**Product: enclosed, operator-loaded cell for the final assembly of high-voltage connectors**

**Who and why**
- Harness suppliers building small series of vehicle leads. Contacts pushed in by hand get left half seated, with no record.

**The job**
- Each loading is one two-way and one one-way connector. The operator places leads and housings; the cell does the rest.
- Seat the contacts with up to 500 N, possibly all on the two-way connector. Then press each housing's lock with up to 150 N.
- Start only with all parts present. Confirm each lock, record force, report over OPC UA.
- Machine time: at most 10 s per loading.
- Other housings of the family within 15 minutes, without realignment.

**Given parts**
- Cable jacket 15 mm; twin cores 28 mm apart. Contacts project 45 mm and seat 52 mm inside the housing. A loose cap on each lead has a 28 mm neck between two collars.
- Housings 58 x 42 and 36 x 38 mm, 70 mm long, each with a side rib. The lock on top travels 3 mm and goes flush only over seated contacts.
- Six plant bins, 330 x 204 x 145 mm, within reach.
- 21.5 inch monitor, VESA 100, which the operator can turn.

**Site**
- Dry indoor hall, standing operator, contact line 900 to 1,150 mm high.
- At most 1,800 wide, 1,500 deep (monitor parked) and 2,650 mm high; at most 450 kg.
- From the ceiling: 230 V single phase, 1,100 W at most, and air at 0.6 MPa. Both lockable off.

**Safety**
- A hand reaching in must find the motion stopped (ISO 13855). Losing air must not drop a lead.

**Business**
- 12 cells a year; build cost below 45,000 dollars.
- We are a special-machine builder with machining, sheet metal, welding, coating and electrical shops. Suppliers cover castings, mouldings, printing, extrusions, grinding, hardening, gears and circuit boards.

## Design

**What has to be pushed, and how far**

The contact tips need 48 mm of air in front of the housings for loading, and seat 52 mm inside, so the working stroke is 100 mm. The force is 500 N, and it may all act in one lane. The locks need 150 N downward over 3 mm.

I could give each lane its own pushing axis. That would record each lane's force, but it doubles the motor, screw, drive and load cell. With the cost limit I choose one carriage that pushes both leads together. The price is a force record that is the sum of both lanes; the lock check has to tell them apart.

For the locks, two fixed presses are the obvious alternative to one travelling head. They are simpler, but each lock would have to stay under its press. A head on a traverse and a lift can be set to another lock position across the cell, and needs only one force cell and one camera. Crossing between lanes costs 290 / 300 = 1.0 s, which the 10 s allow.

**Width, from the clamp outward**

The lanes lie 145 mm each side of the middle. In the twin lane the moving jaw's face is at 163 mm, and jaw, rod and cylinder take the stack to 309 mm. So the carriage is 624 mm wide, the hood is 660 mm inside and, with 45 mm posts, 750 mm outside. A 225 mm rack on each side takes the 204 mm bins and brings the base to 1,200 mm. Each rack holds one bin below and two above, on roller tracks falling 2.5 degrees to the front.

**Keeping the axes straight without a machined frame**

The base is welded from 40 mm S235 tube with 4 mm walls, with 100 x 40 mm bearers under the table. Machining so large a weldment costs too much at this price. The table instead stands on eight 1.5 mm laminated shims, peeled in 0.05 mm steps, so bolting it down hardly twists it.

The table is 19.05 mm aluminium 6061-T6. Gross, 658 x 1,204 x 19.05 mm weighs about 41 kg; in steel it would be about 118 kg and use up the mass allowance. Rolled plate is not flat: a bow of 1 mm in a metre is 1 x 0.4² = 0.16 mm across rails 400 mm apart. I keep the cheap plate and mill only the seats, 0.5 mm deep and flat within 0.03 mm. The bridge, carriage and slide plates are faced on both sides.

**The push**

There is only 27.5 mm between table and carriage, and a screw support stands 67 mm tall, so the drive hangs below the table. A lug rises to the carriage through a slot with a moving cover. Its lever is 81 mm, so 500 N gives 40.5 N m at the joint. Two rows of M6 screws, 34 mm apart, take it at roughly 600 N a screw.

A 1.27 N m servo on a 5 mm lead gives 0.9 x 2π x 1.27 / 0.005 = 1,436 N, and 250 mm/s at 3,000 rpm. The controller limits the push to 500 N through a 5 kN ring load cell, which also bears the drive's peak of three times rated.

The cable line is 123 mm above the screw: 500 x 0.123 = 61.5 N m of pitch. Shared by four blocks, 74 mm apart along the rails, that is about 416 N each. All the push in one lane adds 500 x 0.145 = 72.5 N m of yaw, about 490 N sideways per block. Two size 15 rails carry this easily: together 906 N a block, against a dynamic rating of roughly 10 kN usual at this size. The carriage is S235, 13.2 mm thick; steel is about three times as stiff as aluminium at that height.

**Holding a soft cable**

Each lead drops into a funnelled cradle that holds the cap's neck and the cable, so it doesn't fall when the air is dumped. A 32 mm cylinder gives 804 mm² x 0.6 MPa = 480 N. The jaw runs on its own wide rail, which takes the push, so the piston rod only squeezes. The fixed jaw has ribs between scallops. If one lane takes everything, the two jaw faces need a grip coefficient of 500 / (2 x 480) = 0.52. That depends on the ribs biting and has to be proved. In the twin lane they reach only the inner cable; the outer one lies in the moving jaw's smooth groove, which needs ribs too if it slips.

The cradles and covers are printed in PA12, since 12 cells don't pay for a mould. The jaws are milled aluminium.

The nests are milled acetal, with a keyway for the housing's rib so that it goes in one way only. The push tips a nest with 500 x 44 mm = 22 N m. Its two M6 screws stand at the front, 87 mm from the rear edge, and see about 127 N each. Steel sleeves carry their clamping force past the plastic; the heads bear on the sleeves alone, so the nest is held down by their knurled press fit. Two pins in an aluminium base locate the nest, so a change needs no alignment.

**Traverse and lift**

I put the traverse on the back of a 15.88 mm bridge plate. In front, the guides would leave 28 mm behind the lift plate, and the drive needs 67 mm. The cost is a saddle over the bridge's top edge; the gain is a drive that lies open once the rear wall's six screws are out.

The 0.64 N m traverse motor on a 10 mm lead gives 362 N. Stopping an allowed 20 kg from 300 mm/s in 0.05 s takes 20 x 6 = 120 N. The 0.32 N m lift motor on a 5 mm lead also gives 362 N, against 150 N of pressing or about 98 N to raise an allowed 10 kg. It has a brake, because the head would otherwise sink. The press acts 49 mm in front of the lift screw and 66 mm beside it. On two blocks 70 mm apart that is 150 x 49 / 70 = 105 N square to the rail and 150 x 66 / 70 = 141 N sideways, each. The pusher is O1 tool steel.

All three screws have paired angular-contact bearings at the motor end and a floating bearing at the other. Their supports are milled blocks, dowelled in place.

**Seeing, stopping, wiring**

Four cameras on a fixed bar look down at the contact area. Two lasers read the lock heights once the head has left. Sensors check both leads and both housings before a start.

A light curtain of 14 mm resolution guards the front opening, and a polycarbonate apron shuts the gap below it. Above it 111 mm would stay open up to the header beam, enough for an arm. A bent steel strip shuts that gap: it hangs 117 mm down from the beam, behind the curtain's bars, laps the field by 6 mm and carries the dome lamp. I allow 0.08 s to stop, 0.03 for curtain and relay and 0.05 for braking; at 2,000 mm/s a hand comes 160 mm, and the carriage is never nearer than 255 mm.

The hood is slotted aluminium profile with 8 mm polycarbonate panes: sawn, drilled and bolted, with no tooling. Skins are laser-cut sheet. The control gear sits on one plate behind the rear door. The slide's eight leads run in a round energy chain. A board on the carriage gathers six sensors and switches both clamp valves, so one cable serves them all; the load cell's lead and one air hose hang beside it.

**Building and service**

The frame is welded, drilled and coated. Meanwhile all three axes and the fixtures are built on the table at the bench, and hoisted on as one. Posts, camera bar, monitor, guards, panes and roof follow, then control gear, skins and racks. The insertion motor is the awkward one: it ends 761 mm behind the front, under the table, and is reached through the base.

**Check against the brief**

- Push 500 N and press 150 N: met by the drives, at 1,436 and 362 N. Cable grip and the hold of the nests' sleeves at 500 N are to be tested; sleeves that creep loose need a flange, in a wider counterbore.
- Machine time 10 s: to be tested. Carriage out and back 0.8, head strokes 1.4, traverse over and back 1.9 and jaws 0.7 make 4.8 s before ramps and images.
- Part presence, lock check, force record and OPC UA: equipment provided, to be tested. No camera on the bar stands directly over a contact, so their fields need proving.
- Changeover in 15 minutes: to be tested. The pusher has no front-to-back axis, so a new nest must bring its housing's lock to the pusher's line, 603 mm behind the cell's front.
- Bins: all six fit. The rear one on each upper track starts about 560 mm behind the front until the bin before it is taken, so reach into those two is to be tested; if they are too far, a third track level must bring them forward.
- Monitor: met. It mounts on VESA 100 and swings 90 degrees, and stands about 510 mm out in front at one end.
- Contact line: met, 1,010 mm, between 900 and 1,150 mm.
- Size: met. About 1,596 mm wide at the widest point of the monitor's swing, 1,311 mm deep with it parked, 2,373 mm high, against 1,800, 1,500 and 2,650 mm.
- Mass 450 kg: to be weighed. I estimate 375 kg; adding up the pieces gives nearer 400.
- Supply: 230 V and 0.6 MPa met, both lockable. The 1,100 W is to be measured: 700 W of motors and 192 W at 24 V leave 208 W for losses.
- Hand safety: to be tested, as the stopping time must be measured. That includes the clamp jaws, 335 mm behind the field: they must have vented within 335 / 2,000 = 0.167 s, or get quick-exhaust valves. Through the curtain a hand comes 160 mm, and the carriage is 255 mm away. Between the field and the header beam 1,775 - 1,664 = 111 mm would be open; the strip covers 117 mm. It hangs 17 mm behind the field's plane, which lets in no more than a finger, far from anything that moves.
- Leads held without air: cradles and apron carry them from below. Whether a heavy tail can draw a cable out through its loose cap is to be tested; if so, the clamp cylinders need rod locks that grip when the air goes; springs would go on closing the jaws on a hand.
- Cost: not costed. Supplier prices and shop hours must be added up against the 45,000 dollars before release. The shared carriage, single head, unmachined frame, rolled plate and untooled parts serve it.

design.py (build123d, millimetres) builds the pieces and their assembly, and ends with product, the parts list, where each made piece names the folder of its shop programs. Part 1 of 5:

FILE: design.py
"""Operator-loaded final assembly cell for high-voltage connectors.

A carriage clamps the cradled cables and pushes their contacts into the nested housings; a head on a
traverse and a lift then presses each housing's lock home. x right, y back, z up; origin on the floor,
under the middle of the front.
"""

import functools
import math
from contextlib import contextmanager
from types import SimpleNamespace

from build123d import *


RIGHT, LEFT, BACK, FRONT, UP, DOWN = (1, 0, 0), (-1, 0, 0), (0, 1, 0), (0, -1, 0), (0, 0, 1), (0, 0, -1)
SIDES = (-1, 1)

# Stock sheet and plate
SKIN, SHEET, STRIP, THIN_PLATE, PLATE = 1.52, 1.9, 3.04, 4.76, 6.35
SLIDE_STOCK, BRIDGE_STOCK, FOOT_PLATE, TABLE_PLATE, HOOK_STOCK = 15.88, 19.05, 15.88, 19.05, 25.4
PANEL = 8

# The seats of rails, guide blocks and screw supports on each side of a plate are milled as one plane, flat within 0.03, and masked for coating
SKIM, SKIM_MARGIN, SKIM_R = 0.5, 4, 9  # the seats that are sunk into the table
SLIDE_PLATE, BRIDGE_PLATE, HOOK_PLATE = 12.7, 15.88, 19.05  # as faced on both sides
CARRIAGE_PLATE = SLIDE_PLATE + SKIM

# Screws, by thread: ISO 261 pitch, ISO 273 clearance, counterbore; ISO 4762 and ISO 7380 head, height, key
PITCH = {3: 0.5, 4: 0.7, 5: 0.8, 6: 1, 8: 1.25, 16: 2}
CLEARANCE = {3: 3.4, 4: 4.5, 5: 5.5, 6: 6.6, 8: 9}
COUNTERBORE = {3: 6.5, 4: 8, 5: 10, 6: 11, 8: 15}
CAP_HEAD = {3: (5.5, 3, 2.5), 4: (7, 4, 3), 5: (8.5, 5, 4), 6: (10, 6, 5), 8: (13, 8, 6)}
BUTTON_HEAD = {3: (5.7, 1.65, 2), 4: (7.6, 2.2, 2.5), 5: (9.5, 2.75, 3), 6: (10.5, 3.3, 4), 8: (14, 4.4, 5)}
DRILL_POINT = 118
CLINCH_HOLE, LEAD_WAY, WALL_WAY, RUBBER_GRIP = 6.4, 12, 16, 0.4

# ISO 2338 pins that locate the axes: dowels between two pieces, and datum pins beside a rail
PIN, PIN_FIT, PIN_HOLE, DOWEL_LENGTH, DATUM_LENGTH, DATUM_PROUD = 6, 0.02, 9.5, 16, 12, 3.5
DIAMOND_LAND, DIAMOND_FLANK = 1, 30

# Base
WIDTH, DEPTH, BASE_TOP, SKIRT, LEG_BOTTOM = 1200, 1250, 920, 145, 58
TUBE, TUBE_WALL, TUBE_R = 40, 4, 6
HALF = WIDTH / 2
LEG_X, LEG_Z = HALF - TUBE / 2, LEG_BOTTOM + FOOT_PLATE
RAIL_LOW, RAIL_HIGH = SKIRT + TUBE / 2, BASE_TOP - TUBE / 2
SKIN_ROWS = [RAIL_LOW + (RAIL_HIGH - RAIL_LOW) * k / 3 for k in range(4)]
SKIN_MID = (SKIRT + BASE_TOP) / 2
BEARER_W = 100
FLOOR_TOP = SKIRT + TUBE + SKIN
UPRIGHT_Y = 880
HATCH, HATCH_Z, HATCH_SCREWS = (564, 470), 490, (263, 211)
BUTTON_X, BUTTON_Z, BUTTON_HOLE = 50, 848, 22.3  # IEC 60947-5-1 panel hole
VENT, VENT_CUT, VENT_SCREWS, VENT_AT = 120, 92, 104, (165, 700)
FAN_AT = (1080, 330)
SERVICE, SERVICE_AT, SERVICE_SCREWS = (420, 248), (690, 270), [(a, b) for a in (-195, 195) for b in (-60, 108)]
RECESS, RECESS_AT, RECESS_DEPTH = (260, 320), (640, 640), 110
SWITCH_AT, AIR_UNIT_AT, RECESS_EARTH = (55, 85), (-25, -55), (-60, 130)  # in the recess
SWITCH_WAYS, AIR_WAYS = [(18, 0), (-18, 0), (0, 22)], [(60, -14), (0, 0), (-60, -14)]
DOOR, DOOR_Z, DOOR_LAP = (940, 650), 540, 20
DOOR_FRAME, DOOR_TUBE, DOOR_GAP, GASKET = (780, 570), (20, 1.5, 3), 2, (12, 3)
DOOR_HINGE_X, DOOR_HINGE_Z, DOOR_HINGE_OUT = -480, 220, 12
HINGE_POST_X, HINGE_POST_SCREWS = -475, 70
LEAF_SCREWS, LEAF_PITCH = (-25, 45), 30  # fixed and moving leaf
LOCK_X, DOOR_SWITCH_AT, ACTUATOR_X, SWITCH_SCREWS, DOOR_EARTH = 420, (479, 780), 435, 40, (-420, 640)
EARTH_LOOP_Z = (230, 330)  # the bight of the door's earth wire, and its tie on the hinge post

# Enclosure: 45 and 30 mm profile with 8 mm slots
POST, BAR, SLOT, LIP, LIP_HOLE = 45, 30, 8.5, 2.5, 5
PROFILE = {POST: SimpleNamespace(room=10, floor=8, thread=8), BAR: SimpleNamespace(room=8.25, floor=6.4, thread=6)}
PROFILE_WEB, SLOT_DEPTH = 1.35, POST / 2 - PROFILE[POST].floor
HOOD_HALF, HOOD_TOP = 375, 2050
POST_X, INNER = HOOD_HALF - POST / 2, HOOD_HALF - POST
SILL_TOP, BEAM_Z = BASE_TOP + POST, HOOD_TOP - POST / 2
MID_POST_Y, COLUMN_Y = 322.5, 495
CELLS_Y = (MID_POST_Y, COLUMN_Y - POST / 2, COLUMN_Y + POST / 2)
HEADER_Z = 1797.5
PANEL_IN, PANEL_GAP = 14, 2
PANEL_BLOCK, PANEL_SCREW, BLOCK_BOLT = (20, 28, 27), 15, 12
FRONT_BLOCKS_Z, REAR_BLOCKS_Z, TOP_BLOCKS = (1250, 1570, 1890), (1050, 1470, 1890), 360
GUSSET_HOLE, GUSSET_WALL = 26, 5
CUBE, CUBE_WALL = 34, 6
ROOF_SCREW_X, SILL_SCREW_X = 180, INNER - GUSSET_HOLE
TOWER_AT, INLET_AT, COUPLING_AT = (300, 120), (253, 1130), (303, 1130)
ROOF_EARTH = (240, 1060)
CURTAIN_X, CURTAIN_Z, CURTAIN, CURTAIN_CLIPS = 299, 1024, (32, 34, 640), (60, 580)
DOME_Z = 1726
TIES = [(MID_POST_Y, 1593), (MID_POST_Y, 1277), (CELLS_Y[1], 1428), (CELLS_Y[1], 1156)]

# Racks
TRACK_X, TRACK_FALL, TRACK_END = (HOOD_HALF + BAR / 2, HALF - BAR / 2), 2.5, DEPTH - 5
LOWER_TRACK, UPPER_TRACK = (8, 977), (232, 1185)
RACK_X = sum(TRACK_X) / 2
CHEEK = [(0, 1020), (218, 1244), (DEPTH, 1285)]
CHEEK_FLANGE, CHEEK_SCREWS = 36, (-500, 0, 500)
BIN, BIN_FOOT, BIN_WALL, BIN_LIP = (204, 330, 145), 192, 2.5, 60
BIN_GUIDE, BIN_PLAY, BIN_STOP = (3.5, 10), 1, 25
ROLLER, ROLLER_PITCH, ROLLER_TOP = (14, 12), 25, BAR / 2 + 2

# Monitor
PIVOT_X, PIVOT_Z, PIVOT_REACH, PIVOT_SCREWS = 405, (1497.5, 1765.5), 40, 24
SWING, FORK_SCREWS = (-60, 30), (-16, -2)
MONITOR, MONITOR_X, MONITOR_Z = (542, 40, 324), 712, 1628
VESA = 100
ARM_X, ARM_LENGTH, ARM_SCREWS = PIVOT_X + PIVOT_REACH + BAR, 320, 60

# Table
SHIM = 1.5
TABLE_Z = BASE_TOP + SHIM
TABLE_TOP, TABLE_HALF, TABLE_FRONT_HALF = TABLE_Z + TABLE_PLATE, INNER - 1, 283
SEAT_Z = TABLE_TOP - SKIM  # the plane of the insertion rails and the bridge's foot
TABLE_BOLT_X, TABLE_BOLTS_Y = 316.5, (100, 420, 800, 1150)
GROMMETS, GROMMET_HOLE = [(66, 1110), (268, 1155)], 56
GUIDE_PLATE, GUIDE_PIN_AT, GUIDE_PIN, GUIDE_SPIGOT = (212, 18, 225), (185, 36), (12, 57), (10, 14)
FLAG_AT, FLAG_SCREW = (230, PANEL), 22
APRON_TOP, APRON_SCREW, APRON_PLAY = CURTAIN_Z + 6, 18, 0.75
TOGGLE_AT, TOGGLE_RISE, TOGGLE_OPEN, TOGGLE_SCREWS = (250, 95), 32, 30, 36

# Linear guides, size 15, and ball screw drives
GUIDE_RAIL, GUIDE_PITCH, GUIDE_END, SHORT_RAIL, LONG_RAIL = 15, 60, 20, 280, 460
GUIDE_BLOCK, GUIDE_HEIGHT, GUIDE_HOLES, BLOCK_GRIP, DATUM_END = (34, 61), 28, 26, 5.5, 50
BUFFER, NUT_FLOAT = 8, 0.6
NIP = 0.6  # more than a pair of bearings can be under its width
LARGE = SimpleNamespace(d=16, root=14, height=35, half=23, wall=10, shoulder=6, relief=22, fixed=(12, 28, 8), floating=(10, 26, 8), end=18, thread_end=40, stub=(10, 56), lock=(21, 16.5, 7),
                        coupling=(32, 42, 82), motor=96, shaft=(14, 30), pilot=50, motor_circle=70, retainer=(4, 38, PLATE), nut=(28, 50), flange=(48, 10, 40), nut_screws=(5, 38))
SMALL = SimpleNamespace(d=12, root=10, height=28, half=22, wall=4, shoulder=4, relief=17, fixed=(8, 22, 7), floating=(6, 19, 6), end=14, thread_end=31, stub=(6, 43), lock=(16, 12, 5.5),
                        coupling=(20, 33, 58), motor=75, shaft=(8, 25), pilot=30, motor_circle=46, retainer=(3, 31, THIN_PLATE), nut=(24, 35), flange=(40, 8, 30), nut_screws=(4, 32))
EAR, EAR_HEIGHT, EAR_HOLE, FOOT_PINS, CORNER_R = 19, 14, 11, 14, 5
MOUNT_HALF, SPIGOT, SPIGOT_PLAY, LEAD_IN, KEY_WINDOW = 32, 3, 0.04, 0.5, (25, 76)
SENSOR, SENSOR_SCREW, LIMIT_HEIGHT, PRESENCE_HEIGHT = 18, 15, 25, 20
TRIP = SENSOR / 2 + 3  # a limit sensor's face begins 3 beyond the last working place

# Insertion axis
INSERT_RANGE, INSERT_LEAD, OVERTRAVEL = (-20, 100), 5, 7  # the contacts seat at the end of the range
CARRIAGE_HALF, CARRIAGE_Y, CARRIAGE_DEPTH = 312, 300, 140
INSERT_Z, CARRIAGE_Z = TABLE_Z + SKIM - LARGE.height, SEAT_Z + GUIDE_HEIGHT
CARRIAGE_TOP = CARRIAGE_Z + CARRIAGE_PLATE
INSERT_RAIL_X, INSERT_RAIL_Y, INSERT_BLOCKS = 200, 270, (33, 107)
LUG_Y, LUG, LUG_HEAD, LUG_HALF, LUG_NECK, LUG_SCREWS, CELL = 380, 20, 50, 28, 17, (19, 34), 20
INSERT_NUT_Y = LUG_Y + LARGE.nut[1]
INSERT_FIXED_Y = INSERT_NUT_Y + INSERT_RANGE[1] + OVERTRAVEL + BUFFER
INSERT_SPAN = INSERT_FIXED_Y - (LUG_Y + INSERT_RANGE[0] - BUFFER)
SLOT_HALF, SLOT_COVER, COVER_GAP, COVER_SCREWS, FEED_X, FEED_Y = 43, (100, 312), 1.5, 23, 36, 390
INSERT_SENSORS = [(64, CARRIAGE_Y + INSERT_RANGE[0] + OVERTRAVEL - TRIP), (64, CARRIAGE_Y + CARRIAGE_DEPTH + INSERT_RANGE[1] + TRIP)]
LEAD_WAYS, TABLE_TIE, TABLE_EARTH = [(x, y + 23) for x, y in INSERT_SENSORS] + [(-145, 677), (145, 677)], (-70, 820), (-120, 800)

# Leads and housings
LANE_X, CABLE_Z, CABLE_D, TWIN_PITCH = 145, 1010, 15, 28
CAP_Y, CAP_D, COLLAR_D, CAP_LENGTH, CAP_NECK = 322, 30, 34, 48, 28
CABLE_END, CONTACT_END, CONTACT_D = 465, 510, 11
HOUSING_Y, HOUSING_LENGTH, TWIN_HOUSING, SINGLE_HOUSING, SHROUD = 558, 70, (58, 42), (36, 38), (50, 26, 8)
KEY_Y, KEY_D, LATCH, LATCH_TRAVEL = 20, 8, (16, 12), 3  # the housing's key rib and its lock

# Fixtures
AXIS_Z = CABLE_Z - CARRIAGE_TOP
CRADLE_HALF, CRADLE_HEIGHT, CRADLE_BASE, CRADLE_PLAY, FUNNEL, CRADLE_SCREWS = 29, 50, 6, 0.2, (4, 8), (21, 341)
COMB, COMB_HALF, TONGUE_NECK, TONGUE_ROOT = 8, 15, 2, 3
SQUEEZE, COMB_GIVE = 3, (1, 2.5)  # as the jackets give, the jaw and the inner and outer cable move toward the fixed jaw
CLAMP_Y, CLAMP_STROKE, JAW, JAW_GAP, FIXED_JAW, JAW_SCREWS = 405, 22, (40, 50, 42), 4, 30, 30
SCALLOPS, SCALLOP_PITCH, SCALLOP_DEPTH, JAW_BEVEL = 5, 9, 1, 2
JAW_RAIL, JAW_RAIL_SCREWS, JAW_BLOCK, JAW_BLOCK_SCREWS = (75, 24, 8.5), 40, (46, 40, 14), (15, 28)
CYLINDER, CYLINDER_SCREWS, CYLINDER_PORTS, ROD_OUT, ROD_FOOT, ROD_SCREWS = (69, 62, 42), (24, 48), (9, 60), 5, 10, (6.5, 11)
COVER_DEPTH, COVER_HEIGHT, COVER_WALL, MIDDLE_HALF, OUTER_COVER = 110, 62, 2.5, 89, (190, CARRIAGE_HALF)
MIDDLE_WELLS, OUTER_WELLS = [(-74, 96), (76, 9)], [(-52, 60), (52, 9)]
TUBE_LANES, TUBE_GAP = (19, 24), (15, 28, 50)
BOARD, BOARD_AT, BOARD_HOLES, SPACER = (100, 60, 1.6), (-10, 337), (92, 52), 8
PLUGS = {"trunk": (-26, 8), "left cylinder": (-32, 22), "left cable": (-10, 22), "right cable": (8, 22), "right cylinder": (28, 22), "left valve": (42, -8), "right valve": (42, 8)}  # on the board
VALVES_AT, VALVE_SCREWS = (66, 372), 56
PRESENCE_Y = 358
NEST, NEST_Y, NEST_BASE, NEST_TOP = (90, 96), 599, 25, 1015
NEST_BOLTS, NEST_SCREWS, NEST_SUNK, DOWEL_X, KEYWAY, RIM = (70, 54), (38, -39.5), 22, 22, 11, (3.5, 30)

# Bridge and traverse
BRIDGE_HALF, BRIDGE_Y, BRIDGE_TOP = 310, 704, 1345
BRIDGE_BACK = BRIDGE_Y + BRIDGE_PLATE
BRACE_X, BRACE, BRACE_FOOT, BRACE_FACE = 285, (130, 135), (25, 105), (30, 108)
LIGHT, LIGHT_Z, LIGHT_SCREWS = (554, 12, 12), 1004, 224
TRAVERSE_LEAD, TRAVERSE_Z, TRAVERSE_RAILS_Z, TRAVERSE_RAIL_X = 10, 1125, (1195, 1305), -164
SLIDE_X, TOOL_X = 4, -62
LANE_STOPS = (-LANE_X - TOOL_X, LANE_X - TOOL_X)
TRAVERSE_RANGE = (LANE_STOPS[0] - OVERTRAVEL, LANE_STOPS[1] + OVERTRAVEL)
CROSS_PLATE, CROSS_PLATE_Z, CROSS_BLOCKS = (140, 224), 1160, 37
CROSS_TIES, CROSS_EARTH = [(0, 1337), (-57, 1366)], (58, 1337)
TRAVERSE_NUT_X, NUT_BRACKET, BRACKET_SCREWS = 14, 20, (52, 76)
TRAVERSE_FIXED_X = TRAVERSE_NUT_X + TRAVERSE_RANGE[0] - BUFFER
TRAVERSE_SPAN = TRAVERSE_NUT_X + LARGE.nut[1] + TRAVERSE_RANGE[1] + BUFFER - TRAVERSE_FIXED_X
TRAVERSE_SENSORS = [(SLIDE_X + stop + s * (CROSS_PLATE[0] / 2 + TRIP), sum(TRAVERSE_RAILS_Z) / 2) for s, stop in zip(SIDES, LANE_STOPS)]
SADDLE, SADDLE_Z, SADDLE_SCREWS, SADDLE_PINS = (110, 36), 1366, (60, 20), 42
CARRIER_D, CARRIER_BORE, CARRIER_END, CARRIER_SCREWS = 36, 26, 24, 58  # the traverse's round energy chain
CARRIER_Z, CARRIER_OUT, CARRIER_AT = 1250, 45, (66, 1010)

# Lift and head
LIFT_RANGE, LIFT_LEAD = (-5, 95), 5
LIFT_PLATE_Y, LIFT_PLATE_HALF, LIFT_PLATE_Z = 680, 72, (1086, 1461, 1476)
LIFT_STEP_R = 8  # the inside corner of the plate's stepped top, behind the motor
LIFT_RAIL_X, LIFT_BLOCKS_Z = -46, (1143.5, 1213.5)
LIFT_NUT_Z, LIFT_BRACKET, LIFT_BRACKET_SCREWS = 1234, 16, (-46, -88)
LIFT_BRACKET_Z = LIFT_NUT_Z - SMALL.flange[1] - LIFT_BRACKET
LIFT_FIXED_Z = LIFT_NUT_Z + LIFT_RANGE[1] + BUFFER
LIFT_END_Z, LIFT_MOUNT = LIFT_PLATE_Z[0] + SMALL.end, 14
LIFT_FEET = SimpleNamespace(fixed=(6.5, 17), mount=(9, 22), end=(44, 28))  # screws and dowels
LIFT_SENSORS = [(37, LIFT_BRACKET_Z - TRIP), (37, LIFT_BRACKET_Z + LIFT_BRACKET + LIFT_RANGE[1] - 6 + TRIP)]
HEAD_FACE = LIFT_PLATE_Y - GUIDE_HEIGHT - SLIDE_PLATE
HEAD_X, HEAD_Z, HEAD_CAMERA, HEAD_TIE = (-101, -26), (1115, 1300), (-112, 1212), (-89, 1286)
TOOL_ARM, TOOL_ARM_Z, TOOL_ARM_SCREWS = (50, 56, 45), 1150, (34, 1162)
TOOL_Y, TOOL_CELL, TOOL_SCREWS = 603, (30, 38), 18
HOLDER, PUSHER, PUSHER_SCREWS, PUSHER_Z = (44, 30, 72), (42, 12, 55), (30, 38), 1015

# Camera bar
BAR_Y, BAR_Z = CELLS_Y[2], 1348
CAMERAS_X, CAMERA_DROP, CAMERA_SCREWS = (-250, -36, 86, 225), 36, (8, 24)
LASER_X, LASERS, LASER_SCREWS = 28, [(-12, -68), (27, -60)], 18
LASER_AIMS = [(s * LANE_X, CABLE_Z + size[1] / 2) for s, size in zip(SIDES, (TWIN_HOUSING, SINGLE_HOUSING))]
LASER_BEND, LASER_BEND_R, LASER_LEAN = 20, 6, 17
CHAIN_X, CHAIN_Z, CHAIN_Y, CHAIN_R, CHAIN, CHAIN_PITCH = 281, (1251, 1425), 478, 28, (30, 18), 20
CHAIN_SCREWS, CHAIN_BUSH = 23, 14
FIELD_BOX, FIELD_BOX_AT, FIELD_BOX_SCREWS = (72, 30, 58), (290, 1470), 50

# Electrical plate, as seen from the door
GEAR_PLATE, GEAR_Z, GEAR_BOLTS = (900, 620), 530, 280
DRIVES_X, DRIVE_ROW, DRIVE, DRIVE_SCREWS = (80, 160, 240), 180, (45, 150, 150), 166
FILTER_X, COMPUTER_X, COMPUTER = -280, -90, (180, 150, 60)
DIN_ROWS, DIN_LENGTH, DUCT_ROWS, DUCT, STRIP_SCREWS = (-50, -230), 760, (50, -150), (800, 40, 60), (-320, 0, 320)
BREAKER_X, CONTACTORS_X, SUPPLY_X, RELAYS_X, CONTROLLER_X, NETWORK_X, TERMINALS_X = -330, (-280, -200), -140, (-80, -40), 80, 240, (-290, -100, 160)
EARTH_AT, EARTH_WAYS, EARTH_PITCH, EARTH_SCREWS, EARTH_STUD_Z, EARTH_LUG = (-420, -220), 14, 8.5, 140, 203, (20, 6, 1.5)

BLACK, DARK, LIGHT_GREY, BLUE = "#232323 paint", "#343434 paint", "#cdcdcd paint", "#1f4a85 paint"
ORANGE = "#d9964a plastic"


# ---------------------------------------------------------------- features

PIECES, HOLES, features = {}, {}, []


def title(make):
    return make.__name__.removeprefix("make_").replace("_", " ").capitalize()


def listed(**facts):
    """Builds a piece once, and lists it with its holes and threads."""
    def decorate(build):
        @functools.cache
        @functools.wraps(build)
        def make():
            features.clear()
            shape = build()
            name = title(build)
            HOLES[name] = [f for f in features if "way" in f]
            threads = [f["thread"] for f in features if "thread" in f]
            PIECES[name] = ({} if "bought" in facts else {"folder": name.lower().replace(" ", "_")}) | facts | ({"threads": threads} if threads else {})
            return shape
        return make
    return decorate


def made(material, finish, **facts):
    return listed(material=material, finish=finish, **facts)


def bought(name, finish, grams=None, **facts):
    return listed(bought=name, finish=finish, **({"grams": grams} if grams else {}), **facts)


def toward(point, way, length):
    return tuple(round(p + w * length, 3) for p, w in zip(point, way))


def grid(dx, dy):
    return [(a * dx / 2, b * dy / 2) for a in SIDES for b in SIDES]


def pair(x, y):
    return [(-x, y), (x, y)]


def circle_of_four(d):
    return grid(d / math.sqrt(2), d / math.sqrt(2))


def block(xs, ys, zs, mode=Mode.ADD):
    with Locations((sum(xs) / 2, sum(ys) / 2, sum(zs) / 2)):
        Box(abs(xs[1] - xs[0]), abs(ys[1] - ys[0]), abs(zs[1] - zs[0]), mode=mode)


def across(size):
    return (-size / 2, size / 2)


def rods(d, points, way, length, mode=Mode.ADD):
    with Locations(*[Plane(p, z_dir=way).location for p in points]):
        Cylinder(d / 2, length, align=(Align.CENTER, Align.CENTER, Align.MIN), mode=mode)


def rod(d, z0, z1, mode=Mode.ADD):
    rods(d, [(0, 0, z0)], UP, z1 - z0, mode)


def turned(points, mode=Mode.ADD):
    """Revolves (radius, z) points about z."""
    with BuildSketch(Plane.XZ) as half:
        Polygon(*points, align=None)
    revolve(half.sketch, Axis.Z, mode=mode)


def drill_points(d, points, way):
    with Locations(*[Plane(p, z_dir=way).location for p in points]):
        Cone(d / 2, 0, d / 2 / math.tan(math.radians(DRILL_POINT / 2)), align=(Align.CENTER, Align.CENTER, Align.MIN), mode=Mode.SUBTRACT)


def thread(male, d, pitch, start, end):
    features.append({"thread": {"male": male, "d": d, "pitch": pitch, "from": list(start), "to": list(end)}})


def holes(d, points, way, depth, blind=False, reamed=False, tag=None):
    rods(d, points, way, depth, Mode.SUBTRACT)
    if blind:
        drill_points(d, [toward(p, way, depth) for p in points], way)
    features.extend(dict(at=p, way=way, d=d, depth=depth, blind=blind, reamed=reamed, tag=tag, sunk=0) for p in points)


def pin_holes(points, way, pressed=None, through=0):
    """Reamed for pins, which are pressed into a named group; the other holes slip over them."""
    holes(PIN + (-PIN_FIT if pressed else PIN_FIT), points, way, through or PIN_HOLE, blind=not through, reamed=True, tag=pressed)


def screw_holes(tag, m, points, way, depth, sunk=0, d=None):
    """Clearance holes, entered from the head's side; sunk is the depth of their counterbore."""
    d = d or CLEARANCE[m]
    rods(d, points, way, depth, Mode.SUBTRACT)
    if sunk:
        rods(COUNTERBORE[m], points, way, sunk, Mode.SUBTRACT)
    features.extend(dict(at=p, way=way, d=d, depth=depth, blind=False, tag=tag, sunk=sunk, bore=COUNTERBORE[m]) for p in points)


def tapped(m, points, way, depth, blind=True, pitch=None):
    """Tapped holes; a blind one is drilled three pitches deeper than its thread."""
    pitch = pitch or PITCH[m]
    core, drilled = round(m - pitch + 0.01, 1), depth + 3 * pitch * blind
    rods(m, points, way, depth, Mode.SUBTRACT)
    if blind:
        rods(core, points, way, drilled, Mode.SUBTRACT)
        drill_points(core, [toward(p, way, drilled) for p in points], way)
    for p in points:
        features.append(dict(at=p, way=way, d=core, depth=drilled, blind=blind, tag=None, sunk=0, tap=m, pitch=pitch, tap_depth=depth))
        thread(False, m, pitch, p, toward(p, way, depth))


def sockets(m, points, way, depth, pitch=None):
    """The threaded holes of a bought part."""
    tapped(m, points, way, depth, False, pitch)


def at_z(points, z):
    return [(a, b, z) for a, b in points]


def at_y(points, y):
    return [(a, y, b) for a, b in points]


def outline(points, rounds=(), plane=Plane.XY):
    """A polygon; rounds lists (radius, corners)."""
    with BuildSketch() as sketch:
        Polygon(*points, align=None)
        for radius, corners in rounds:
            fillet([v for v in sketch.vertices() if any(math.dist((v.X, v.Y), points[k]) < 1e-6 for k in corners)], radius)
    face = sketch.face()
    return plane * (face if face.normal_at().Z > 0 else -face)


def both_sides(points):
    """Completes the right half of an outline that is symmetric about x = 0."""
    return points + [(-a, b) for a, b in reversed(points) if a]


def rectangle(w, h, r=2, plane=Plane.XY):
    with BuildSketch(plane) as sketch:
        RectangleRounded(w, h, r)
    return sketch.sketch


def angle_section(t, leg, rise):
    """An angle bent at a radius of one thickness: one leg along +y on z = 0, the other up from y = 0."""
    return outline([(0, 0), (leg, 0), (leg, t), (t, t), (t, rise), (0, rise)], [(2 * t, [0]), (t, [3])], Plane.YZ)


# ---------------------------------------------------------------- base frame, skins and door

STEEL, SHEET_STEEL, ALUMINIUM, EXTRUDED = "mild steel S235", "steel DC01", "aluminium 6061-T6", "aluminium 6063-T6"
CROSS_LENGTH, SIDE_LENGTH = WIDTH - 2 * TUBE, DEPTH - 2 * TUBE


def tube_section(width=TUBE, plane=Plane.XY, tube=(TUBE, TUBE_WALL, TUBE_R)):
    height, wall, r = tube
    with BuildSketch(plane) as section:
        RectangleRounded(width, height, r)
        RectangleRounded(width - 2 * wall, height - 2 * wall, r - wall, mode=Mode.SUBTRACT)
    return section.sketch


def skin_rail(length):
    """A rail along x, tapped in front for three skin screws."""
    extrude(tube_section(plane=Plane.YZ), length / 2, both=True)
    tapped(4, [(k * (length + TUBE) / 4, -TUBE / 2, 0) for k in (-1, 0, 1)], BACK, TUBE_WALL, blind=False)


def through_top_wall(tag, m, points):
    """The screw's head passes the tube's lower wall, and bears inside the upper one."""
    screw_holes(tag, m, at_z(points, -TUBE / 2), UP, TUBE, TUBE - TUBE_WALL)


@made(STEEL, BLACK)
def make_leg():
    with BuildPart() as leg:
        extrude(tube_section(), BASE_TOP - LEG_Z)
        tapped(4, [(0, -TUBE / 2, z - LEG_Z) for z in SKIN_ROWS], BACK, TUBE_WALL, blind=False)
        tapped(4, [(-TUBE / 2, 0, z - LEG_Z) for z in SKIN_ROWS], RIGHT, TUBE_WALL, blind=False)
    return leg.part


@made(STEEL, BLACK)
def make_foot_plate():
    with BuildPart() as plate:
        extrude(rectangle(TUBE, TUBE, TUBE_R), FOOT_PLATE)
        tapped(16, [(0, 0, 0)], UP, FOOT_PLATE, blind=False)
    return plate.part


@bought("levelling foot M16 x 75 with rubber pad", "stainless steel", 380)
def make_foot():
    with BuildPart() as foot:
        turned([(0, 0), (36, 0), (37.5, 2), (37.5, 7), (16, 27), (11, 29), (8, 29), (8, 109), (7, 110), (0, 110)])
        with BuildSketch(Plane.XY.offset(29)):
            RegularPolygon(8.5, 6, major_radius=False)
        extrude(amount=9)
        thread(True, 16, PITCH[16], (0, 0, 40), (0, 0, 110))
    return foot.part


@made(STEEL, BLACK)
def make_bottom_rail():
    with BuildPart() as rail:
        skin_rail(CROSS_LENGTH)
    return rail.part


@made(STEEL, BLACK)
def make_top_rail():
    y = (POST - TUBE) / 2
    with BuildPart() as rail:
        skin_rail(CROSS_LENGTH)
        through_top_wall("posts", 8, [(s * POST_X, y) for s in SIDES])
        through_top_wall("sill", 6, [(s * SILL_SCREW_X, y) for s in SIDES])
    return rail.part


@made(STEEL, BLACK)
def make_bottom_side_rail():
    with BuildPart() as rail:
        skin_rail(SIDE_LENGTH)
    return rail.part


@made(STEEL, BLACK)
def make_top_side_rail():
    with BuildPart() as rail:
        skin_rail(SIDE_LENGTH)
        tapped(4, [(x, 0, TUBE / 2) for x in CHEEK_SCREWS], DOWN, TUBE_WALL, blind=False)
    return rail.part


@made(STEEL, BLACK)
def make_floor_rail():
    with BuildPart() as rail:
        extrude(tube_section(plane=Plane.YZ), CROSS_LENGTH / 2, both=True)
    return rail.part


def bearer(side):
    with BuildPart() as tube:
        extrude(tube_section(BEARER_W, Plane.XZ), SIDE_LENGTH / 2, both=True)
        through_top_wall("table", 8, [(side * (TABLE_BOLT_X - POST_X), y - DEPTH / 2) for y in TABLE_BOLTS_Y])
        through_top_wall("posts", 8, [(0, y - DEPTH / 2) for y in CELLS_Y])
    return tube.part


@made(STEEL, BLACK)
def make_left_bearer():
    return bearer(-1)


@made(STEEL, BLACK)
def make_right_bearer():
    return bearer(1)


@made(STEEL, BLACK)
def make_upright():
    with BuildPart() as upright:
        extrude(tube_section(), BASE_TOP - TUBE - FLOOR_TOP)
        tapped(4, [(0, TUBE / 2, GEAR_Z + s * GEAR_BOLTS - FLOOR_TOP) for s in SIDES] + [(0, TUBE / 2, EARTH_STUD_Z - FLOOR_TOP)], FRONT, TUBE_WALL, blind=False)
    return upright.part


HINGE_POST_ROWS = [DOOR_Z + s * DOOR_HINGE_Z + z for s in SIDES for z in across(HINGE_POST_SCREWS)]


@made(STEEL, BLACK)
def make_hinge_post():  # it carries the door: the rear skin is screwed to it above and below each hinge
    with BuildPart() as post:
        extrude(tube_section(), BASE_TOP - TUBE - FLOOR_TOP)
        tapped(4, [(DOOR_HINGE_X - HINGE_POST_X, TUBE / 2, z - FLOOR_TOP) for z in HINGE_POST_ROWS], FRONT, TUBE_WALL, blind=False)
    return post.part


@made(SHEET_STEEL, BLACK)
def make_floor():
    with BuildPart() as floor:
        with BuildSketch():
            Rectangle(WIDTH - TUBE, DEPTH - TUBE)
            with GridLocations(WIDTH, DEPTH, 2, 2):
                RectangleRounded(2 * TUBE + 12, 2 * TUBE + 12, 3, mode=Mode.SUBTRACT)
        extrude(amount=SKIN)
    return floor.part


@made(SHEET_STEEL, BLACK)
def make_deck():
    with BuildPart() as deck:
        extrude(rectangle(HALF - HOOD_HALF - 1, DEPTH), SHEET)
        holes(8, [(LEG_X - RACK_X - 0.5, y, SHEET) for y in CHEEK_SCREWS], DOWN, SHEET)
    return deck.part


def skin(width):
    """A skin as seen from outside, its inner face on z = 0."""
    extrude(rectangle(width, BASE_TOP - SKIRT), SKIN)
    step = (width - TUBE) / 4
    rim = [(k * step, z - SKIN_MID) for k in range(-2, 3) for z in SKIN_ROWS if abs(k) == 2 or z in (SKIN_ROWS[0], SKIN_ROWS[-1])]
    screw_holes("rim", 4, at_z(rim, SKIN), DOWN, SKIN, d=5.5)  # wide enough for a welded frame


def on_wall(side, place):
    """Where (y, z) of the machine lies on a side skin."""
    return side * (place[0] - DEPTH / 2), place[1] - SKIN_MID


def shifted(points, by):
    return [(a + by[0], b + by[1]) for a, b in points]


def window(size, centre, r=6):
    extrude(Pos(*centre) * rectangle(*size, r), SKIN, mode=Mode.SUBTRACT)


def vent_cut(centre):
    window((VENT_CUT, VENT_CUT), centre, 2)
    screw_holes("vent", 4, at_z(shifted(grid(VENT_SCREWS, VENT_SCREWS), centre), 0), UP, SKIN)


HATCH_HOLES = [(a * HATCH_SCREWS[0], b * HATCH_SCREWS[1]) for a in (-1, 0, 1) for b in (-1, 0, 1) if a or b]


@made(SHEET_STEEL, BLACK)
def make_front_skin():
    centre = (0, HATCH_Z - SKIN_MID)
    with BuildPart() as sheet:
        skin(WIDTH)
        window((2 * HATCH_SCREWS[0] - 30, 2 * HATCH_SCREWS[1] - 30), centre)
        holes(CLINCH_HOLE, at_z(shifted(HATCH_HOLES, centre), 0), UP, SKIN, tag="clinch")
        holes(BUTTON_HOLE, [(s * BUTTON_X, BUTTON_Z - SKIN_MID, SKIN) for s in SIDES], DOWN, SKIN)
    return sheet.part


@made(SHEET_STEEL, DARK)
def make_hatch():
    with BuildPart() as hatch:
        extrude(rectangle(*HATCH, 4), SKIN)
        screw_holes("rim", 5, at_z(HATCH_HOLES, SKIN), DOWN, SKIN)
    return hatch.part


@made(SHEET_STEEL, BLACK)
def make_left_skin():
    centre = on_wall(-1, SERVICE_AT)
    with BuildPart() as sheet:
        skin(DEPTH)
        vent_cut(on_wall(-1, VENT_AT))
        window((SERVICE[0] - 60, SERVICE[1] - 80), (centre[0], centre[1] + 24))
        holes(CLINCH_HOLE, at_z(shifted(SERVICE_SCREWS, centre), 0), UP, SKIN, tag="clinch")
    return sheet.part


@made(SHEET_STEEL, LIGHT_GREY)
def make_service_plate():
    with BuildPart() as plate:
        extrude(rectangle(*SERVICE, 4), SKIN)
        screw_holes("rim", 5, at_z(SERVICE_SCREWS, SKIN), DOWN, SKIN)
        holes(14, [(SERVICE_AT[0] - DEPTH / 2, RAIL_LOW - SERVICE_AT[1], SKIN)], DOWN, SKIN)  # clears a skin screw
    return plate.part


@made(SHEET_STEEL, BLACK)
def make_right_skin():
    with BuildPart() as sheet:
        skin(DEPTH)
        vent_cut(on_wall(1, FAN_AT))
        window((RECESS[0] - 12, RECESS[1] - 12), on_wall(1, RECESS_AT))
    return sheet.part


@made(SHEET_STEEL, BLACK)
def make_recess():
    (w, h), corner = RECESS, 2 * SKIN + 1
    with BuildPart() as tray:
        block(across(w - 4 * SKIN), across(h - 4 * SKIN), (0, SKIN))
        for turn, reach, length in ((0, h, w), (90, w, h), (180, h, w), (270, w, h)):
            extrude(Rot(0, 0, turn) * Pos(0, -reach / 2) * angle_section(SKIN, 3 * SKIN, RECESS_DEPTH), length / 2 - corner, both=True)
        with GridLocations(w, h, 2, 2):
            Box(2 * corner + 3, 2 * corner + 3, 3 * RECESS_DEPTH, mode=Mode.SUBTRACT)
        screw_holes("switch", 4, at_z(shifted([(0, -45), (0, 45)], SWITCH_AT), 0), UP, SKIN)
        screw_holes("air", 4, at_z(shifted([(-40, 0), (40, 0)], AIR_UNIT_AT), 0), UP, SKIN)
        holes(WALL_WAY, at_z(shifted(SWITCH_WAYS, SWITCH_AT) + shifted(AIR_WAYS, AIR_UNIT_AT), 0), UP, SKIN, tag="leads")
        screw_holes("earth", 4, [(*RECESS_EARTH, SKIN)], DOWN, SKIN)
    return tray.part


@bought("enclosed lockable main switch 230 V 20 A, two poles", "#c9c9c4 plastic", 420)
def make_main_switch():
    with BuildPart() as switch:
        extrude(rectangle(85, 120, 6), 65)
        rod(60, 65, 78)
        block(across(12), across(56), (78, 96))
        sockets(4, [(0, -45, 0), (0, 45, 0)], UP, 10)
    return switch.part


@bought("air service unit G1/4: lock-out valve, filter regulator 0.6 MPa, soft-start and dump valve and pressure switch 24 V", "#deded6 plastic", 950)
def make_air_unit():
    with BuildPart() as unit:
        block(across(150), across(50), (0, 10))
        for x in (-50, 0, 50):
            block((x - 22, x + 22), across(44), (10, 58))
        rods(24, [(-72, 0, 34)], RIGHT, 144)
        rods(38, [(-50, 22, 34), (0, 22, 34)], BACK, 40)
        rods(36, [(0, -22, 34)], FRONT, 66)
        block(across(30), across(30), (58, 82))
        sockets(4, [(-40, 0, 0), (40, 0, 0)], UP, 10)
    return unit.part


def grille():
    extrude(rectangle(VENT, VENT, 5), 8)
    extrude(rectangle(VENT_CUT - 1, VENT_CUT - 1, 3), -14)
    with Locations((0, 0, -3)), GridLocations(0, 11, 1, 8):
        Box(VENT_CUT - 10, 6, 22, mode=Mode.SUBTRACT)
    sockets(4, at_z(grid(VENT_SCREWS, VENT_SCREWS), 0), UP, 7)


@bought("outlet filter 120 x 120 for a 92 x 92 cut-out", "#b9b9b4 plastic", 110)
def make_vent():
    with BuildPart() as vent:
        grille()
    return vent.part


@bought("filter fan 24 V 4 W for a 92 x 92 cut-out, guarded", "#b9b9b4 plastic", 330)
def make_fan():
    with BuildPart() as fan:
        grille()
        extrude(rectangle(VENT_CUT - 2, VENT_CUT - 2, 6, Plane.XY.offset(-14)), -32)
        rod(VENT_CUT - 10, -46, -14, Mode.SUBTRACT)
        rod(34, -46, -16)
        block(across(VENT_CUT - 4), across(5), (-46, -42))
        block(across(5), across(VENT_CUT - 4), (-46, -42))
    return fan.part


def leaf_holes(leaf, z):
    """The screws of the fixed (0) or moving (1) leaves of both door hinges, as seen from behind."""
    return [(-DOOR_HINGE_X - LEAF_SCREWS[leaf], z + a * DOOR_HINGE_Z + b * LEAF_PITCH / 2, 0) for a in SIDES for b in SIDES]


@made(SHEET_STEEL, BLACK)
def make_rear_skin():
    with BuildPart() as sheet:
        skin(WIDTH)
        window((DOOR[0] - 2 * DOOR_LAP, DOOR[1] - 2 * DOOR_LAP), (0, DOOR_Z - SKIN_MID))
        screw_holes("hinges", 5, leaf_holes(0, DOOR_Z - SKIN_MID), UP, SKIN)
        screw_holes("post", 4, [(-DOOR_HINGE_X, z - SKIN_MID, SKIN) for z in HINGE_POST_ROWS], DOWN, SKIN, d=5.5)
        screw_holes("switch", 4, [(-DOOR_SWITCH_AT[0], DOOR_SWITCH_AT[1] - SKIN_MID + s * SWITCH_SCREWS / 2, SKIN) for s in SIDES], DOWN, SKIN)
    return sheet.part


@made(SHEET_STEEL, BLACK)
def make_door():
    with BuildPart() as door:
        extrude(rectangle(*DOOR, 6), SHEET)
        screw_holes("hinges", 5, leaf_holes(1, 0), UP, SHEET)
        screw_holes("actuator", 4, [(-ACTUATOR_X, DOOR_SWITCH_AT[1] - DOOR_Z + s * SWITCH_SCREWS / 2, SHEET) for s in SIDES], DOWN, SHEET)
        screw_holes("earth", 4, [(-DOOR_EARTH[0], DOOR_EARTH[1] - DOOR_Z, SHEET)], DOWN, SHEET)
        holes(BUTTON_HOLE, [(-LOCK_X, 0, SHEET)], DOWN, SHEET)
    return door.part


def door_tube(length):
    with BuildPart() as tube:
        extrude(tube_section(DOOR_TUBE[0], Plane.YZ, DOOR_TUBE), length / 2, both=True)
    return tube.part


@made(STEEL, BLACK)
def make_door_rail():
    return door_tube(DOOR_FRAME[0])


@made(STEEL, BLACK)
def make_door_stile():
    return door_tube(DOOR_FRAME[1] - 2 * DOOR_TUBE[0])


@bought("self-adhesive foam gasket 12 x 3, laid round the door", "black rubber", 18, material="foam")
def make_door_gasket():
    (w, h), (strip, t) = (size - 4 for size in DOOR), GASKET
    with BuildPart() as gasket:
        extrude(rectangle(w, h, strip + 2), -t)
        extrude(rectangle(w - 2 * strip, h - 2 * strip), -t, mode=Mode.SUBTRACT)
    return gasket.part


DOOR_HINGE = "screw-on cabinet hinge 50 mm, 180 degrees"


@bought(DOOR_HINGE, "black paint", 55, material="zinc")
def make_fixed_leaf():
    with BuildPart() as leaf:
        block((-35, -0.2), (SKIN - DOOR_HINGE_OUT, 0), across(50))
        rod(12, -25, 25)
        rod(12.6, -12.5, 12.5, Mode.SUBTRACT)
        rod(6, -12.5, 12.5)
        sockets(5, [(LEAF_SCREWS[0], SKIN - DOOR_HINGE_OUT, s * LEAF_PITCH / 2) for s in SIDES], BACK, DOOR_HINGE_OUT - SKIN)
    return leaf.part


@bought(DOOR_HINGE, "black paint", 60, material="zinc")
def make_moving_leaf():
    face = SKIN + DOOR_GAP + SHEET - DOOR_HINGE_OUT
    with BuildPart() as leaf:
        block((0.2, 55), (face, 0), across(50))
        rod(12.6, -25, 25, Mode.SUBTRACT)
        rod(12, -12.4, 12.4)
        block((0.2, 10), (face, 0), across(24.8))
        rod(6.1, -25, 25, Mode.SUBTRACT)
        sockets(5, [(LEAF_SCREWS[1], face, s * LEAF_PITCH / 2) for s in SIDES], BACK, -face)
    return leaf.part


LOCK, LOCK_LUG = "quarter-turn key lock M22, self-locking", (8, 3, 4)


@bought(LOCK, "chrome", 45, material="zinc")
def make_lock_barrel():
    with BuildPart() as barrel:
        turned([(8.1, 0), (14, 0), (14, 3), (12, 5), (8.1, 5)])
        rod(22, -16, 0)
        rod(12.1, -16, 0, Mode.SUBTRACT)
        with BuildSketch(Plane.XY.offset(-16)):
            Circle(LOCK_LUG[0] + 0.3)
            with Locations((-LOCK_LUG[1] / 2, -LOCK_LUG[1] / 2)):
                Rectangle(12, 12, align=Align.MIN, mode=Mode.INTERSECT)
        extrude(amount=LOCK_LUG[2] + 0.2, mode=Mode.SUBTRACT)
        thread(True, 22, 1.5, (0, 0, 0), (0, 0, -16))
    return barrel.part


@bought(LOCK, "chrome", 25, material="zinc")
def make_lock_core():
    with BuildPart() as core:
        turned([(0, 5), (8, 5), (8, 0.1), (6, 0.1), (6, -16.1), (8, -16.1), (8, -18), (0, -18)])
        block((0, LOCK_LUG[0]), across(LOCK_LUG[1]), (-17, LOCK_LUG[2] - 16))
        block(across(8), across(8), (-20.8, -18))
        block(across(2), across(9), (0.5, 5), Mode.SUBTRACT)
        sockets(5, [(0, 0, -20.8)], UP, 10)
    return core.part


@bought("cranked cam 45 mm for a quarter-turn lock", "zinc steel", 30, material="mild steel S235")
def make_lock_cam():
    behind = -SHEET - DOOR_GAP - SKIN
    with BuildPart() as cam:
        extrude(outline([(10, -21), (10, -18), (-19, -18), (-19, behind), (-45, behind), (-45, behind - 3), (-22, behind - 3), (-22, -21)], plane=Plane.XZ), 10, both=True)
        for s in SIDES:  # ramps that draw the door onto its gasket
            extrude(outline([(s * 3, behind), (s * 10, behind), (s * 10, behind - 2)], plane=Plane.YZ), -45, mode=Mode.SUBTRACT)
        block(across(8.1), across(8.1), (-21, -18), Mode.SUBTRACT)
    return cam.part


@bought("coded safety door switch 24 V, two channels", "red plastic", 70)
def make_door_switch():
    with BuildPart() as switch:
        extrude(Pos(10, 0) * rectangle(36, 72, 3), -18)
        sockets(4, [(0, s * SWITCH_SCREWS / 2, 0) for s in SIDES], DOWN, 10)
    return switch.part


@bought("coded magnet for a safety door switch, 10 mm range", "red plastic", 30)
def make_actuator():
    with BuildPart() as actuator:
        extrude(rectangle(20, 72, 3), -18)
        sockets(4, [(0, s * SWITCH_SCREWS / 2, 0) for s in SIDES], DOWN, 10)
    return actuator.part


def button_stem(length):
    rod(22, -length, 0)
    thread(True, 22, 1.5, (0, 0, 0), (0, 0, -length))


STOP, START = "emergency stop button 22 mm, twist to release, two break contacts 24 V", "illuminated start and reset button 22 mm, three make contacts 24 V"


@bought(STOP, "#d8232a plastic", 45)
def make_stop_button():
    with BuildPart() as button:
        turned([(0, 0), (15, 0), (15, 14), (12, 16), (12, 24), (20, 26), (20, 34), (16, 38), (0, 39)])
        button_stem(20)
    return button.part


@bought(START, "#58b878 plastic", 25)
def make_start_button():
    with BuildPart() as button:
        turned([(0, 0), (15, 0), (15, 8), (13, 10), (12, 10), (12, 9), (0, 10)])
        button_stem(20)
    return button.part


def collar(d):
    with BuildPart() as ring:
        turned([(BUTTON_HOLE / 2, 0), (d / 2, 0), (d / 2, 1), (d / 2 - 1, 2), (BUTTON_HOLE / 2, 2)])
    return ring.part


@bought("emergency stop collar 70 mm", "#f0a22e plastic", 8)
def make_stop_collar():
    return collar(70)


@bought("legend ring 50 mm", "#2b5f86 plastic", 4)
def make_start_collar():
    return collar(50)


def contact_block():
    with BuildPart() as contacts:
        rod(30, -18, 0)
        extrude(rectangle(30, 40, 2, Plane.XY.offset(-18)), -30)
        sockets(22, [(0, 0, 0)], DOWN, 19, 1.5)
    return contacts.part


@bought(STOP, "black plastic", 40)
def make_stop_contacts():
    return contact_block()


@bought(START, "black plastic", 40)
def make_start_contacts():
    return contact_block()


def ring_nut(d, flats):
    with BuildPart() as nut:
        with BuildSketch():
            RegularPolygon(flats / 2, 6, major_radius=False)
        extrude(amount=-5)
        sockets(d, [(0, 0, 0)], DOWN, 5, 1.5)
    return nut.part


@bought("panel ring M22 x 1.5", "zinc steel", 9)
def make_lock_ring():
    return ring_nut(22, 27)


# ---------------------------------------------------------------- enclosure

def slot_outline(size, closed):
    """The T-slot in the +y face of a profile; closed, it is a hollow under a smooth face."""
    h, p = size / 2, PROFILE[size]
    half = [(p.floor - PROFILE_WEB, p.floor), (p.room, p.room + PROFILE_WEB), (p.room, h - LIP)]
    return outline(both_sides(half if closed else half + [(SLOT / 2, h - LIP), (SLOT / 2, h + 1)]))

@functools.cache
def profile_section(size, smooth=False, cells=1):
    """Square cells in a row along y; smooth closes the slot in the -y face."""
    p = PROFILE[size]
    with BuildSketch() as section:
        RectangleRounded(size, size * cells, size / 15)
        for k in range(cells):
            centre = Pos(0, size * (k - (cells - 1) / 2))
            for turn in (0, 90, 180, 270):
                closed = turn == 0 and k < cells - 1 or turn == 180 and (smooth or k > 0)
                add(centre * Rot(0, 0, turn) * slot_outline(size, closed), mode=Mode.SUBTRACT)
            with Locations(centre):
                Circle(round(p.thread - PITCH[p.thread] + 0.01, 1) / 2, mode=Mode.SUBTRACT)
                if size == POST:
                    with GridLocations(32.5, 32.5, 2, 2):
                        RectangleRounded(8, 8, 1, mode=Mode.SUBTRACT)
    return section.sketch


def profile(size, length, smooth=False, cells=1, ends=(0, 1), deep=None):
    """A length of profile along z, its cores tapped at the ends named."""
    extrude(profile_section(size, smooth, cells), length)
    for end in ends:
        cores = [(0, size * (k - (cells - 1) / 2), end * length) for k in range(cells)]
        tapped(PROFILE[size].thread, cores, DOWN if end else UP, deep or 3 * PROFILE[size].thread, blind=False)


def slot_bolts(tag, m, size, points, way, depth=None):
    """Holes across a profile: the screw's head passes the lips, and bears on the floor of the slot."""
    rods(CLEARANCE[m], points, way, depth or size, Mode.SUBTRACT)
    rods(COUNTERBORE[m], points, way, LIP_HOLE, Mode.SUBTRACT)
    features.extend(dict(at=p, way=way, d=CLEARANCE[m], depth=depth or size, blind=False, tag=tag, sunk=size / 2 - PROFILE[size].floor, bore=COUNTERBORE[m]) for p in points)


POST_LENGTH, MID_LENGTH, CROSS_BEAM, SIDE_BEAM = HOOD_TOP - SILL_TOP, HOOD_TOP - POST - SILL_TOP, 2 * INNER, DEPTH - 2 * POST


@made(EXTRUDED, "#d6d6d6 anodised aluminium")
def make_left_post():
    with BuildPart() as post:
        profile(POST, POST_LENGTH, smooth=True)
        slot_bolts("header", 8, POST, [(-POST / 2, 0, HEADER_Z - BASE_TOP)], RIGHT)
    return post.part


@made(EXTRUDED, "#d6d6d6 anodised aluminium")
def make_right_post():
    with BuildPart() as post:
        profile(POST, POST_LENGTH, smooth=True)
        slot_bolts("header", 8, POST, [(POST / 2, 0, HEADER_Z - BASE_TOP)], LEFT)
        slot_bolts("pivots", 6, POST, [(-POST / 2, 0, z + dz - BASE_TOP) for z in PIVOT_Z for dz in FORK_SCREWS], RIGHT)
    return post.part


@made(EXTRUDED, "aluminium")
def make_rear_post():
    with BuildPart() as post:
        profile(POST, POST_LENGTH, smooth=True)
    return post.part


@made(EXTRUDED, "aluminium")
def make_mid_post():
    with BuildPart() as post:
        profile(POST, MID_LENGTH)
    return post.part


@made(EXTRUDED, "aluminium")
def make_column():
    with BuildPart() as column:
        profile(POST, MID_LENGTH, cells=2)
        for s, way in ((-1, RIGHT), (1, LEFT)):
            slot_bolts(None, 6, POST, [(s * POST / 2, POST / 2, BAR_Z - SILL_TOP)], way, POST / 2)
    return column.part


@made(EXTRUDED, "#d6d6d6 anodised aluminium")
def make_cross_beam():
    with BuildPart() as beam:
        profile(POST, CROSS_BEAM, smooth=True)
    return beam.part


@made(EXTRUDED, "#d6d6d6 anodised aluminium")
def make_side_beam():
    with BuildPart() as beam:
        profile(POST, SIDE_BEAM, smooth=True)
        screw_holes(None, 8, [(POST / 2, 0, y - POST) for y in CELLS_Y], LEFT, POST)
    return beam.part


@bought("cube connector for three 45 mm profiles", "aluminium", 60, material="aluminium A380")
def make_corner_cube():
    h = POST / 2
    with BuildPart() as cube:
        block((h - CUBE, h), (h - CUBE, h), (-h, CUBE - h))
        for tag, way in (("cross", RIGHT), ("side", BACK), ("post", DOWN)):
            screw_holes(tag, 8, [toward((0, 0, 0), way, h - CUBE)], way, CUBE, CUBE - CUBE_WALL)
    return cube.part


@bought("rounded cap for a 45 mm cube connector", "#262626 plastic", 35, material="PA6")
def make_corner_cap():
    h = POST / 2
    with BuildPart() as cap:
        Box(POST, POST, POST)
        fillet([e for e in cap.edges() if e.distance_to((-h, -h, h)) < 1], 14)
        block((h - CUBE, h), (h - CUBE, h), (-h, CUBE - h), Mode.SUBTRACT)
        rod(COUNTERBORE[8] + 0.08, CUBE - h - 9, CUBE - h)
    return cap.part


@bought("angle bracket 45 for 8 mm slots", "#8e8e8e paint", 60, material="aluminium A380")
def make_gusset():
    with BuildPart() as gusset:
        extrude(outline([(0, 0), (POST, 0), (POST, 3), (3, POST), (0, POST)], plane=Plane.XZ), 21, both=True)
        block((GUSSET_WALL, POST), across(34), (GUSSET_WALL, POST), Mode.SUBTRACT)
        screw_holes("post", 6, [(GUSSET_WALL, 0, GUSSET_HOLE)], LEFT, GUSSET_WALL)
        screw_holes("rail", 6, [(GUSSET_HOLE, 0, GUSSET_WALL)], DOWN, GUSSET_WALL)
    return gusset.part


def panel(width, height):
    """A panel for an opening of this size; its cut corners pass the joints."""
    with BuildSketch() as sheet:
        Rectangle(width + 2 * PANEL_IN, height + 2 * PANEL_IN)
        chamfer(sheet.vertices(), 2 * PANEL_IN + 1)
    extrude(sheet.sketch, PANEL)


BAYS = [(POST, MID_POST_Y - POST / 2), (MID_POST_Y + POST / 2, COLUMN_Y - POST), (COLUMN_Y + POST, DEPTH - POST)]
OPENING_Z = SILL_TOP + MID_LENGTH / 2
LEAD_HOLE = (20, PIVOT_Z[1])  # for the monitor's lead


@bought("panel fixing block M6 for 8 mm slots", "#3a3a3a plastic", 14, material="PA6-GF30")
def make_panel_block():
    w, length, h = PANEL_BLOCK
    with BuildPart() as fixing:
        extrude(Pos(0, BLOCK_BOLT / 2) * rectangle(w, length, 2), h)
        block(across(8), across(10), (-2, 0))
        sockets(6, [(-w / 2, 0, PANEL_SCREW)], RIGHT, w)
        screw_holes("slot", 6, [(0, BLOCK_BOLT, h)], DOWN, h, h - 5)
    return fixing.part


def screwed_panel(width, t, rows, along_top=()):
    """It hangs in its opening on panel blocks, and comes off outward."""
    extrude(rectangle(width - 2 * PANEL_GAP, MID_LENGTH - 2 * PANEL_GAP, 4), t)
    places = [p for z in rows for p in pair(width / 2 - PANEL_SCREW, z - OPENING_Z)] + [(x, MID_LENGTH / 2 - PANEL_SCREW) for x in along_top]
    screw_holes("blocks", 6, at_z(places, t), DOWN, t, d=7.5)  # with room to swell


@made("PC", "clear")
def make_front_pane():
    width = BAYS[0][1] - BAYS[0][0]
    with BuildPart() as pane:
        screwed_panel(width, PANEL, FRONT_BLOCKS_Z, [0])
        rods(14, [(LEAD_HOLE[0] - width / 2, LEAD_HOLE[1] - OPENING_Z, 0)], UP, PANEL, Mode.SUBTRACT)
    return pane.part


@made("PC", "clear")
def make_middle_pane():
    with BuildPart() as pane:
        panel(BAYS[1][1] - BAYS[1][0], MID_LENGTH)
    return pane.part


@made("PC", "clear")
def make_rear_pane():
    with BuildPart() as pane:
        screwed_panel(BAYS[2][1] - BAYS[2][0], PANEL, REAR_BLOCKS_Z, across(TOP_BLOCKS))
    return pane.part


@made("aluminium 5052-H32", "#d2d2d2 paint")
def make_rear_wall():  # six screws open the whole back, for the traverse and the lift
    with BuildPart() as wall:
        screwed_panel(CROSS_BEAM, STRIP, REAR_BLOCKS_Z)
    return wall.part


@made("PVC", "#2a72cc plastic")
def make_header():
    with BuildPart() as header:
        panel(CROSS_BEAM, BEAM_Z - HEADER_Z - POST)
    return header.part


@made("aluminium 5052-H32", "#6a6a6a paint")
def make_roof():
    on_roof = lambda points, z=0: at_z(shifted(points, (0, -DEPTH / 2)), z)
    with BuildPart() as roof:
        with BuildSketch():
            Rectangle(2 * HOOD_HALF - 8, DEPTH - 8)
            with GridLocations(2 * HOOD_HALF, DEPTH, 2, 2):
                RectangleRounded(2 * POST, 2 * POST, 3, mode=Mode.SUBTRACT)
        extrude(amount=STRIP)
        screw_holes("posts", 8, on_roof([(s * POST_X, y) for s in SIDES for y in CELLS_Y], STRIP), DOWN, STRIP)
        screw_holes("beams", 6, at_z(grid(2 * ROOF_SCREW_X, DEPTH - POST), STRIP), DOWN, STRIP)
        screw_holes("tower", 4, on_roof(shifted([(0, -18), (0, 18)], TOWER_AT)), UP, STRIP)
        screw_holes("inlet", 4, on_roof(shifted(grid(46, 52), INLET_AT)), UP, STRIP)
        holes(WALL_WAY, on_roof([TOWER_AT, INLET_AT]), UP, STRIP, tag="leads")
        holes(16.5, on_roof([COUPLING_AT]), UP, STRIP)
        screw_holes("earth", 4, on_roof([ROOF_EARTH], STRIP), DOWN, STRIP)
    return roof.part


TOWER = "signal tower 50 mm, red, yellow and green, 24 V 3 W, on a pole"
TOWER_LENSES, TOWER_LENS, TOWER_D = (198, 240, 283), 31, 52


@bought(TOWER, "#1c1c1c plastic", 300)
def make_tower():
    r = TOWER_D / 2
    with BuildPart() as tower:
        turned([(0, 0), (r, 0), (r - 1, 22), (19, 42), (10, 54), (10, 140), (18, 156), (r - 2, 180), (r, 196), (r, 318), (r - 2, 320), (0, 320)])
        for z in TOWER_LENSES:
            turned([(r - 3, z), (r, z), (r, z + TOWER_LENS), (r - 3, z + TOWER_LENS)], Mode.SUBTRACT)
        sockets(4, [(0, s * 18, 0) for s in SIDES], UP, 10)
    return tower.part


def lens():
    with BuildPart() as ring:
        rod(TOWER_D, 0, TOWER_LENS)
        rod(TOWER_D - 6, 0, TOWER_LENS, Mode.SUBTRACT)
    return ring.part


@bought(TOWER, "#7ed321 plastic", 18)
def make_green_lens():
    return lens()


@bought(TOWER, "#e6d050 plastic", 18)
def make_yellow_lens():
    return lens()


@bought(TOWER, "#e0202a plastic", 18)
def make_red_lens():
    return lens()


INLET = "surface inlet IEC 60309, 230 V 16 A, 2P+E"


@bought(INLET, "#6e6e6e plastic", 190)
def make_inlet_box():
    with BuildPart() as box:
        extrude(outline([(-31, 0), (31, 0), (31, 66), (-4, 82), (-31, 82)], [(6, [2, 3])], Plane.XZ), 35, both=True)
        sockets(4, at_z(grid(46, 52), 0), UP, 10)
    return box.part


@bought(INLET, "#2b8fd0 plastic", 60)
def make_inlet_shroud():
    with BuildPart() as shroud:
        rods(48, [(-31, 0, 55)], LEFT, 32)
        rods(43, [(-35, 0, 55)], LEFT, 28, Mode.SUBTRACT)
        rods(5, [(-35, -10, 61), (-35, 10, 61), (-35, 0, 43)], LEFT, 24)
    return shroud.part


@bought("bulkhead air coupling G1/4, M16 x 1.5", "nickel", 120, material="brass C360")
def make_air_coupling():
    with BuildPart() as coupling:
        turned([(0, -18), (8, -18), (8, 0), (13, 0), (13, 30), (11, 32), (13, 34), (13, 58), (6, 64), (6, 78), (0, 78)])
        thread(True, 16, 1.5, (0, 0, 0), (0, 0, -18))
    return coupling.part


@bought("panel ring M16 x 1.5", "nickel", 9)
def make_coupling_ring():
    return ring_nut(16, 22)


CURTAIN_BAR = "safety light curtain bar, 14 mm resolution, 640 mm, 24 V 4 W"


def curtain_section():
    with BuildSketch() as section:
        Rectangle(*CURTAIN[:2])
        chamfer(section.vertices(), 4)
    return section.sketch


@bought(CURTAIN_BAR, "#e3bd22 paint", 700)
def make_curtain():
    with BuildPart() as bar:
        extrude(curtain_section(), CURTAIN[2])
        block((-CURTAIN[0] / 2, 2 - CURTAIN[0] / 2), across(18), (0, CURTAIN[2]), Mode.SUBTRACT)
        sockets(5, [(0, CURTAIN[1] / 2, z) for z in CURTAIN_CLIPS], FRONT, 9)
    return bar.part
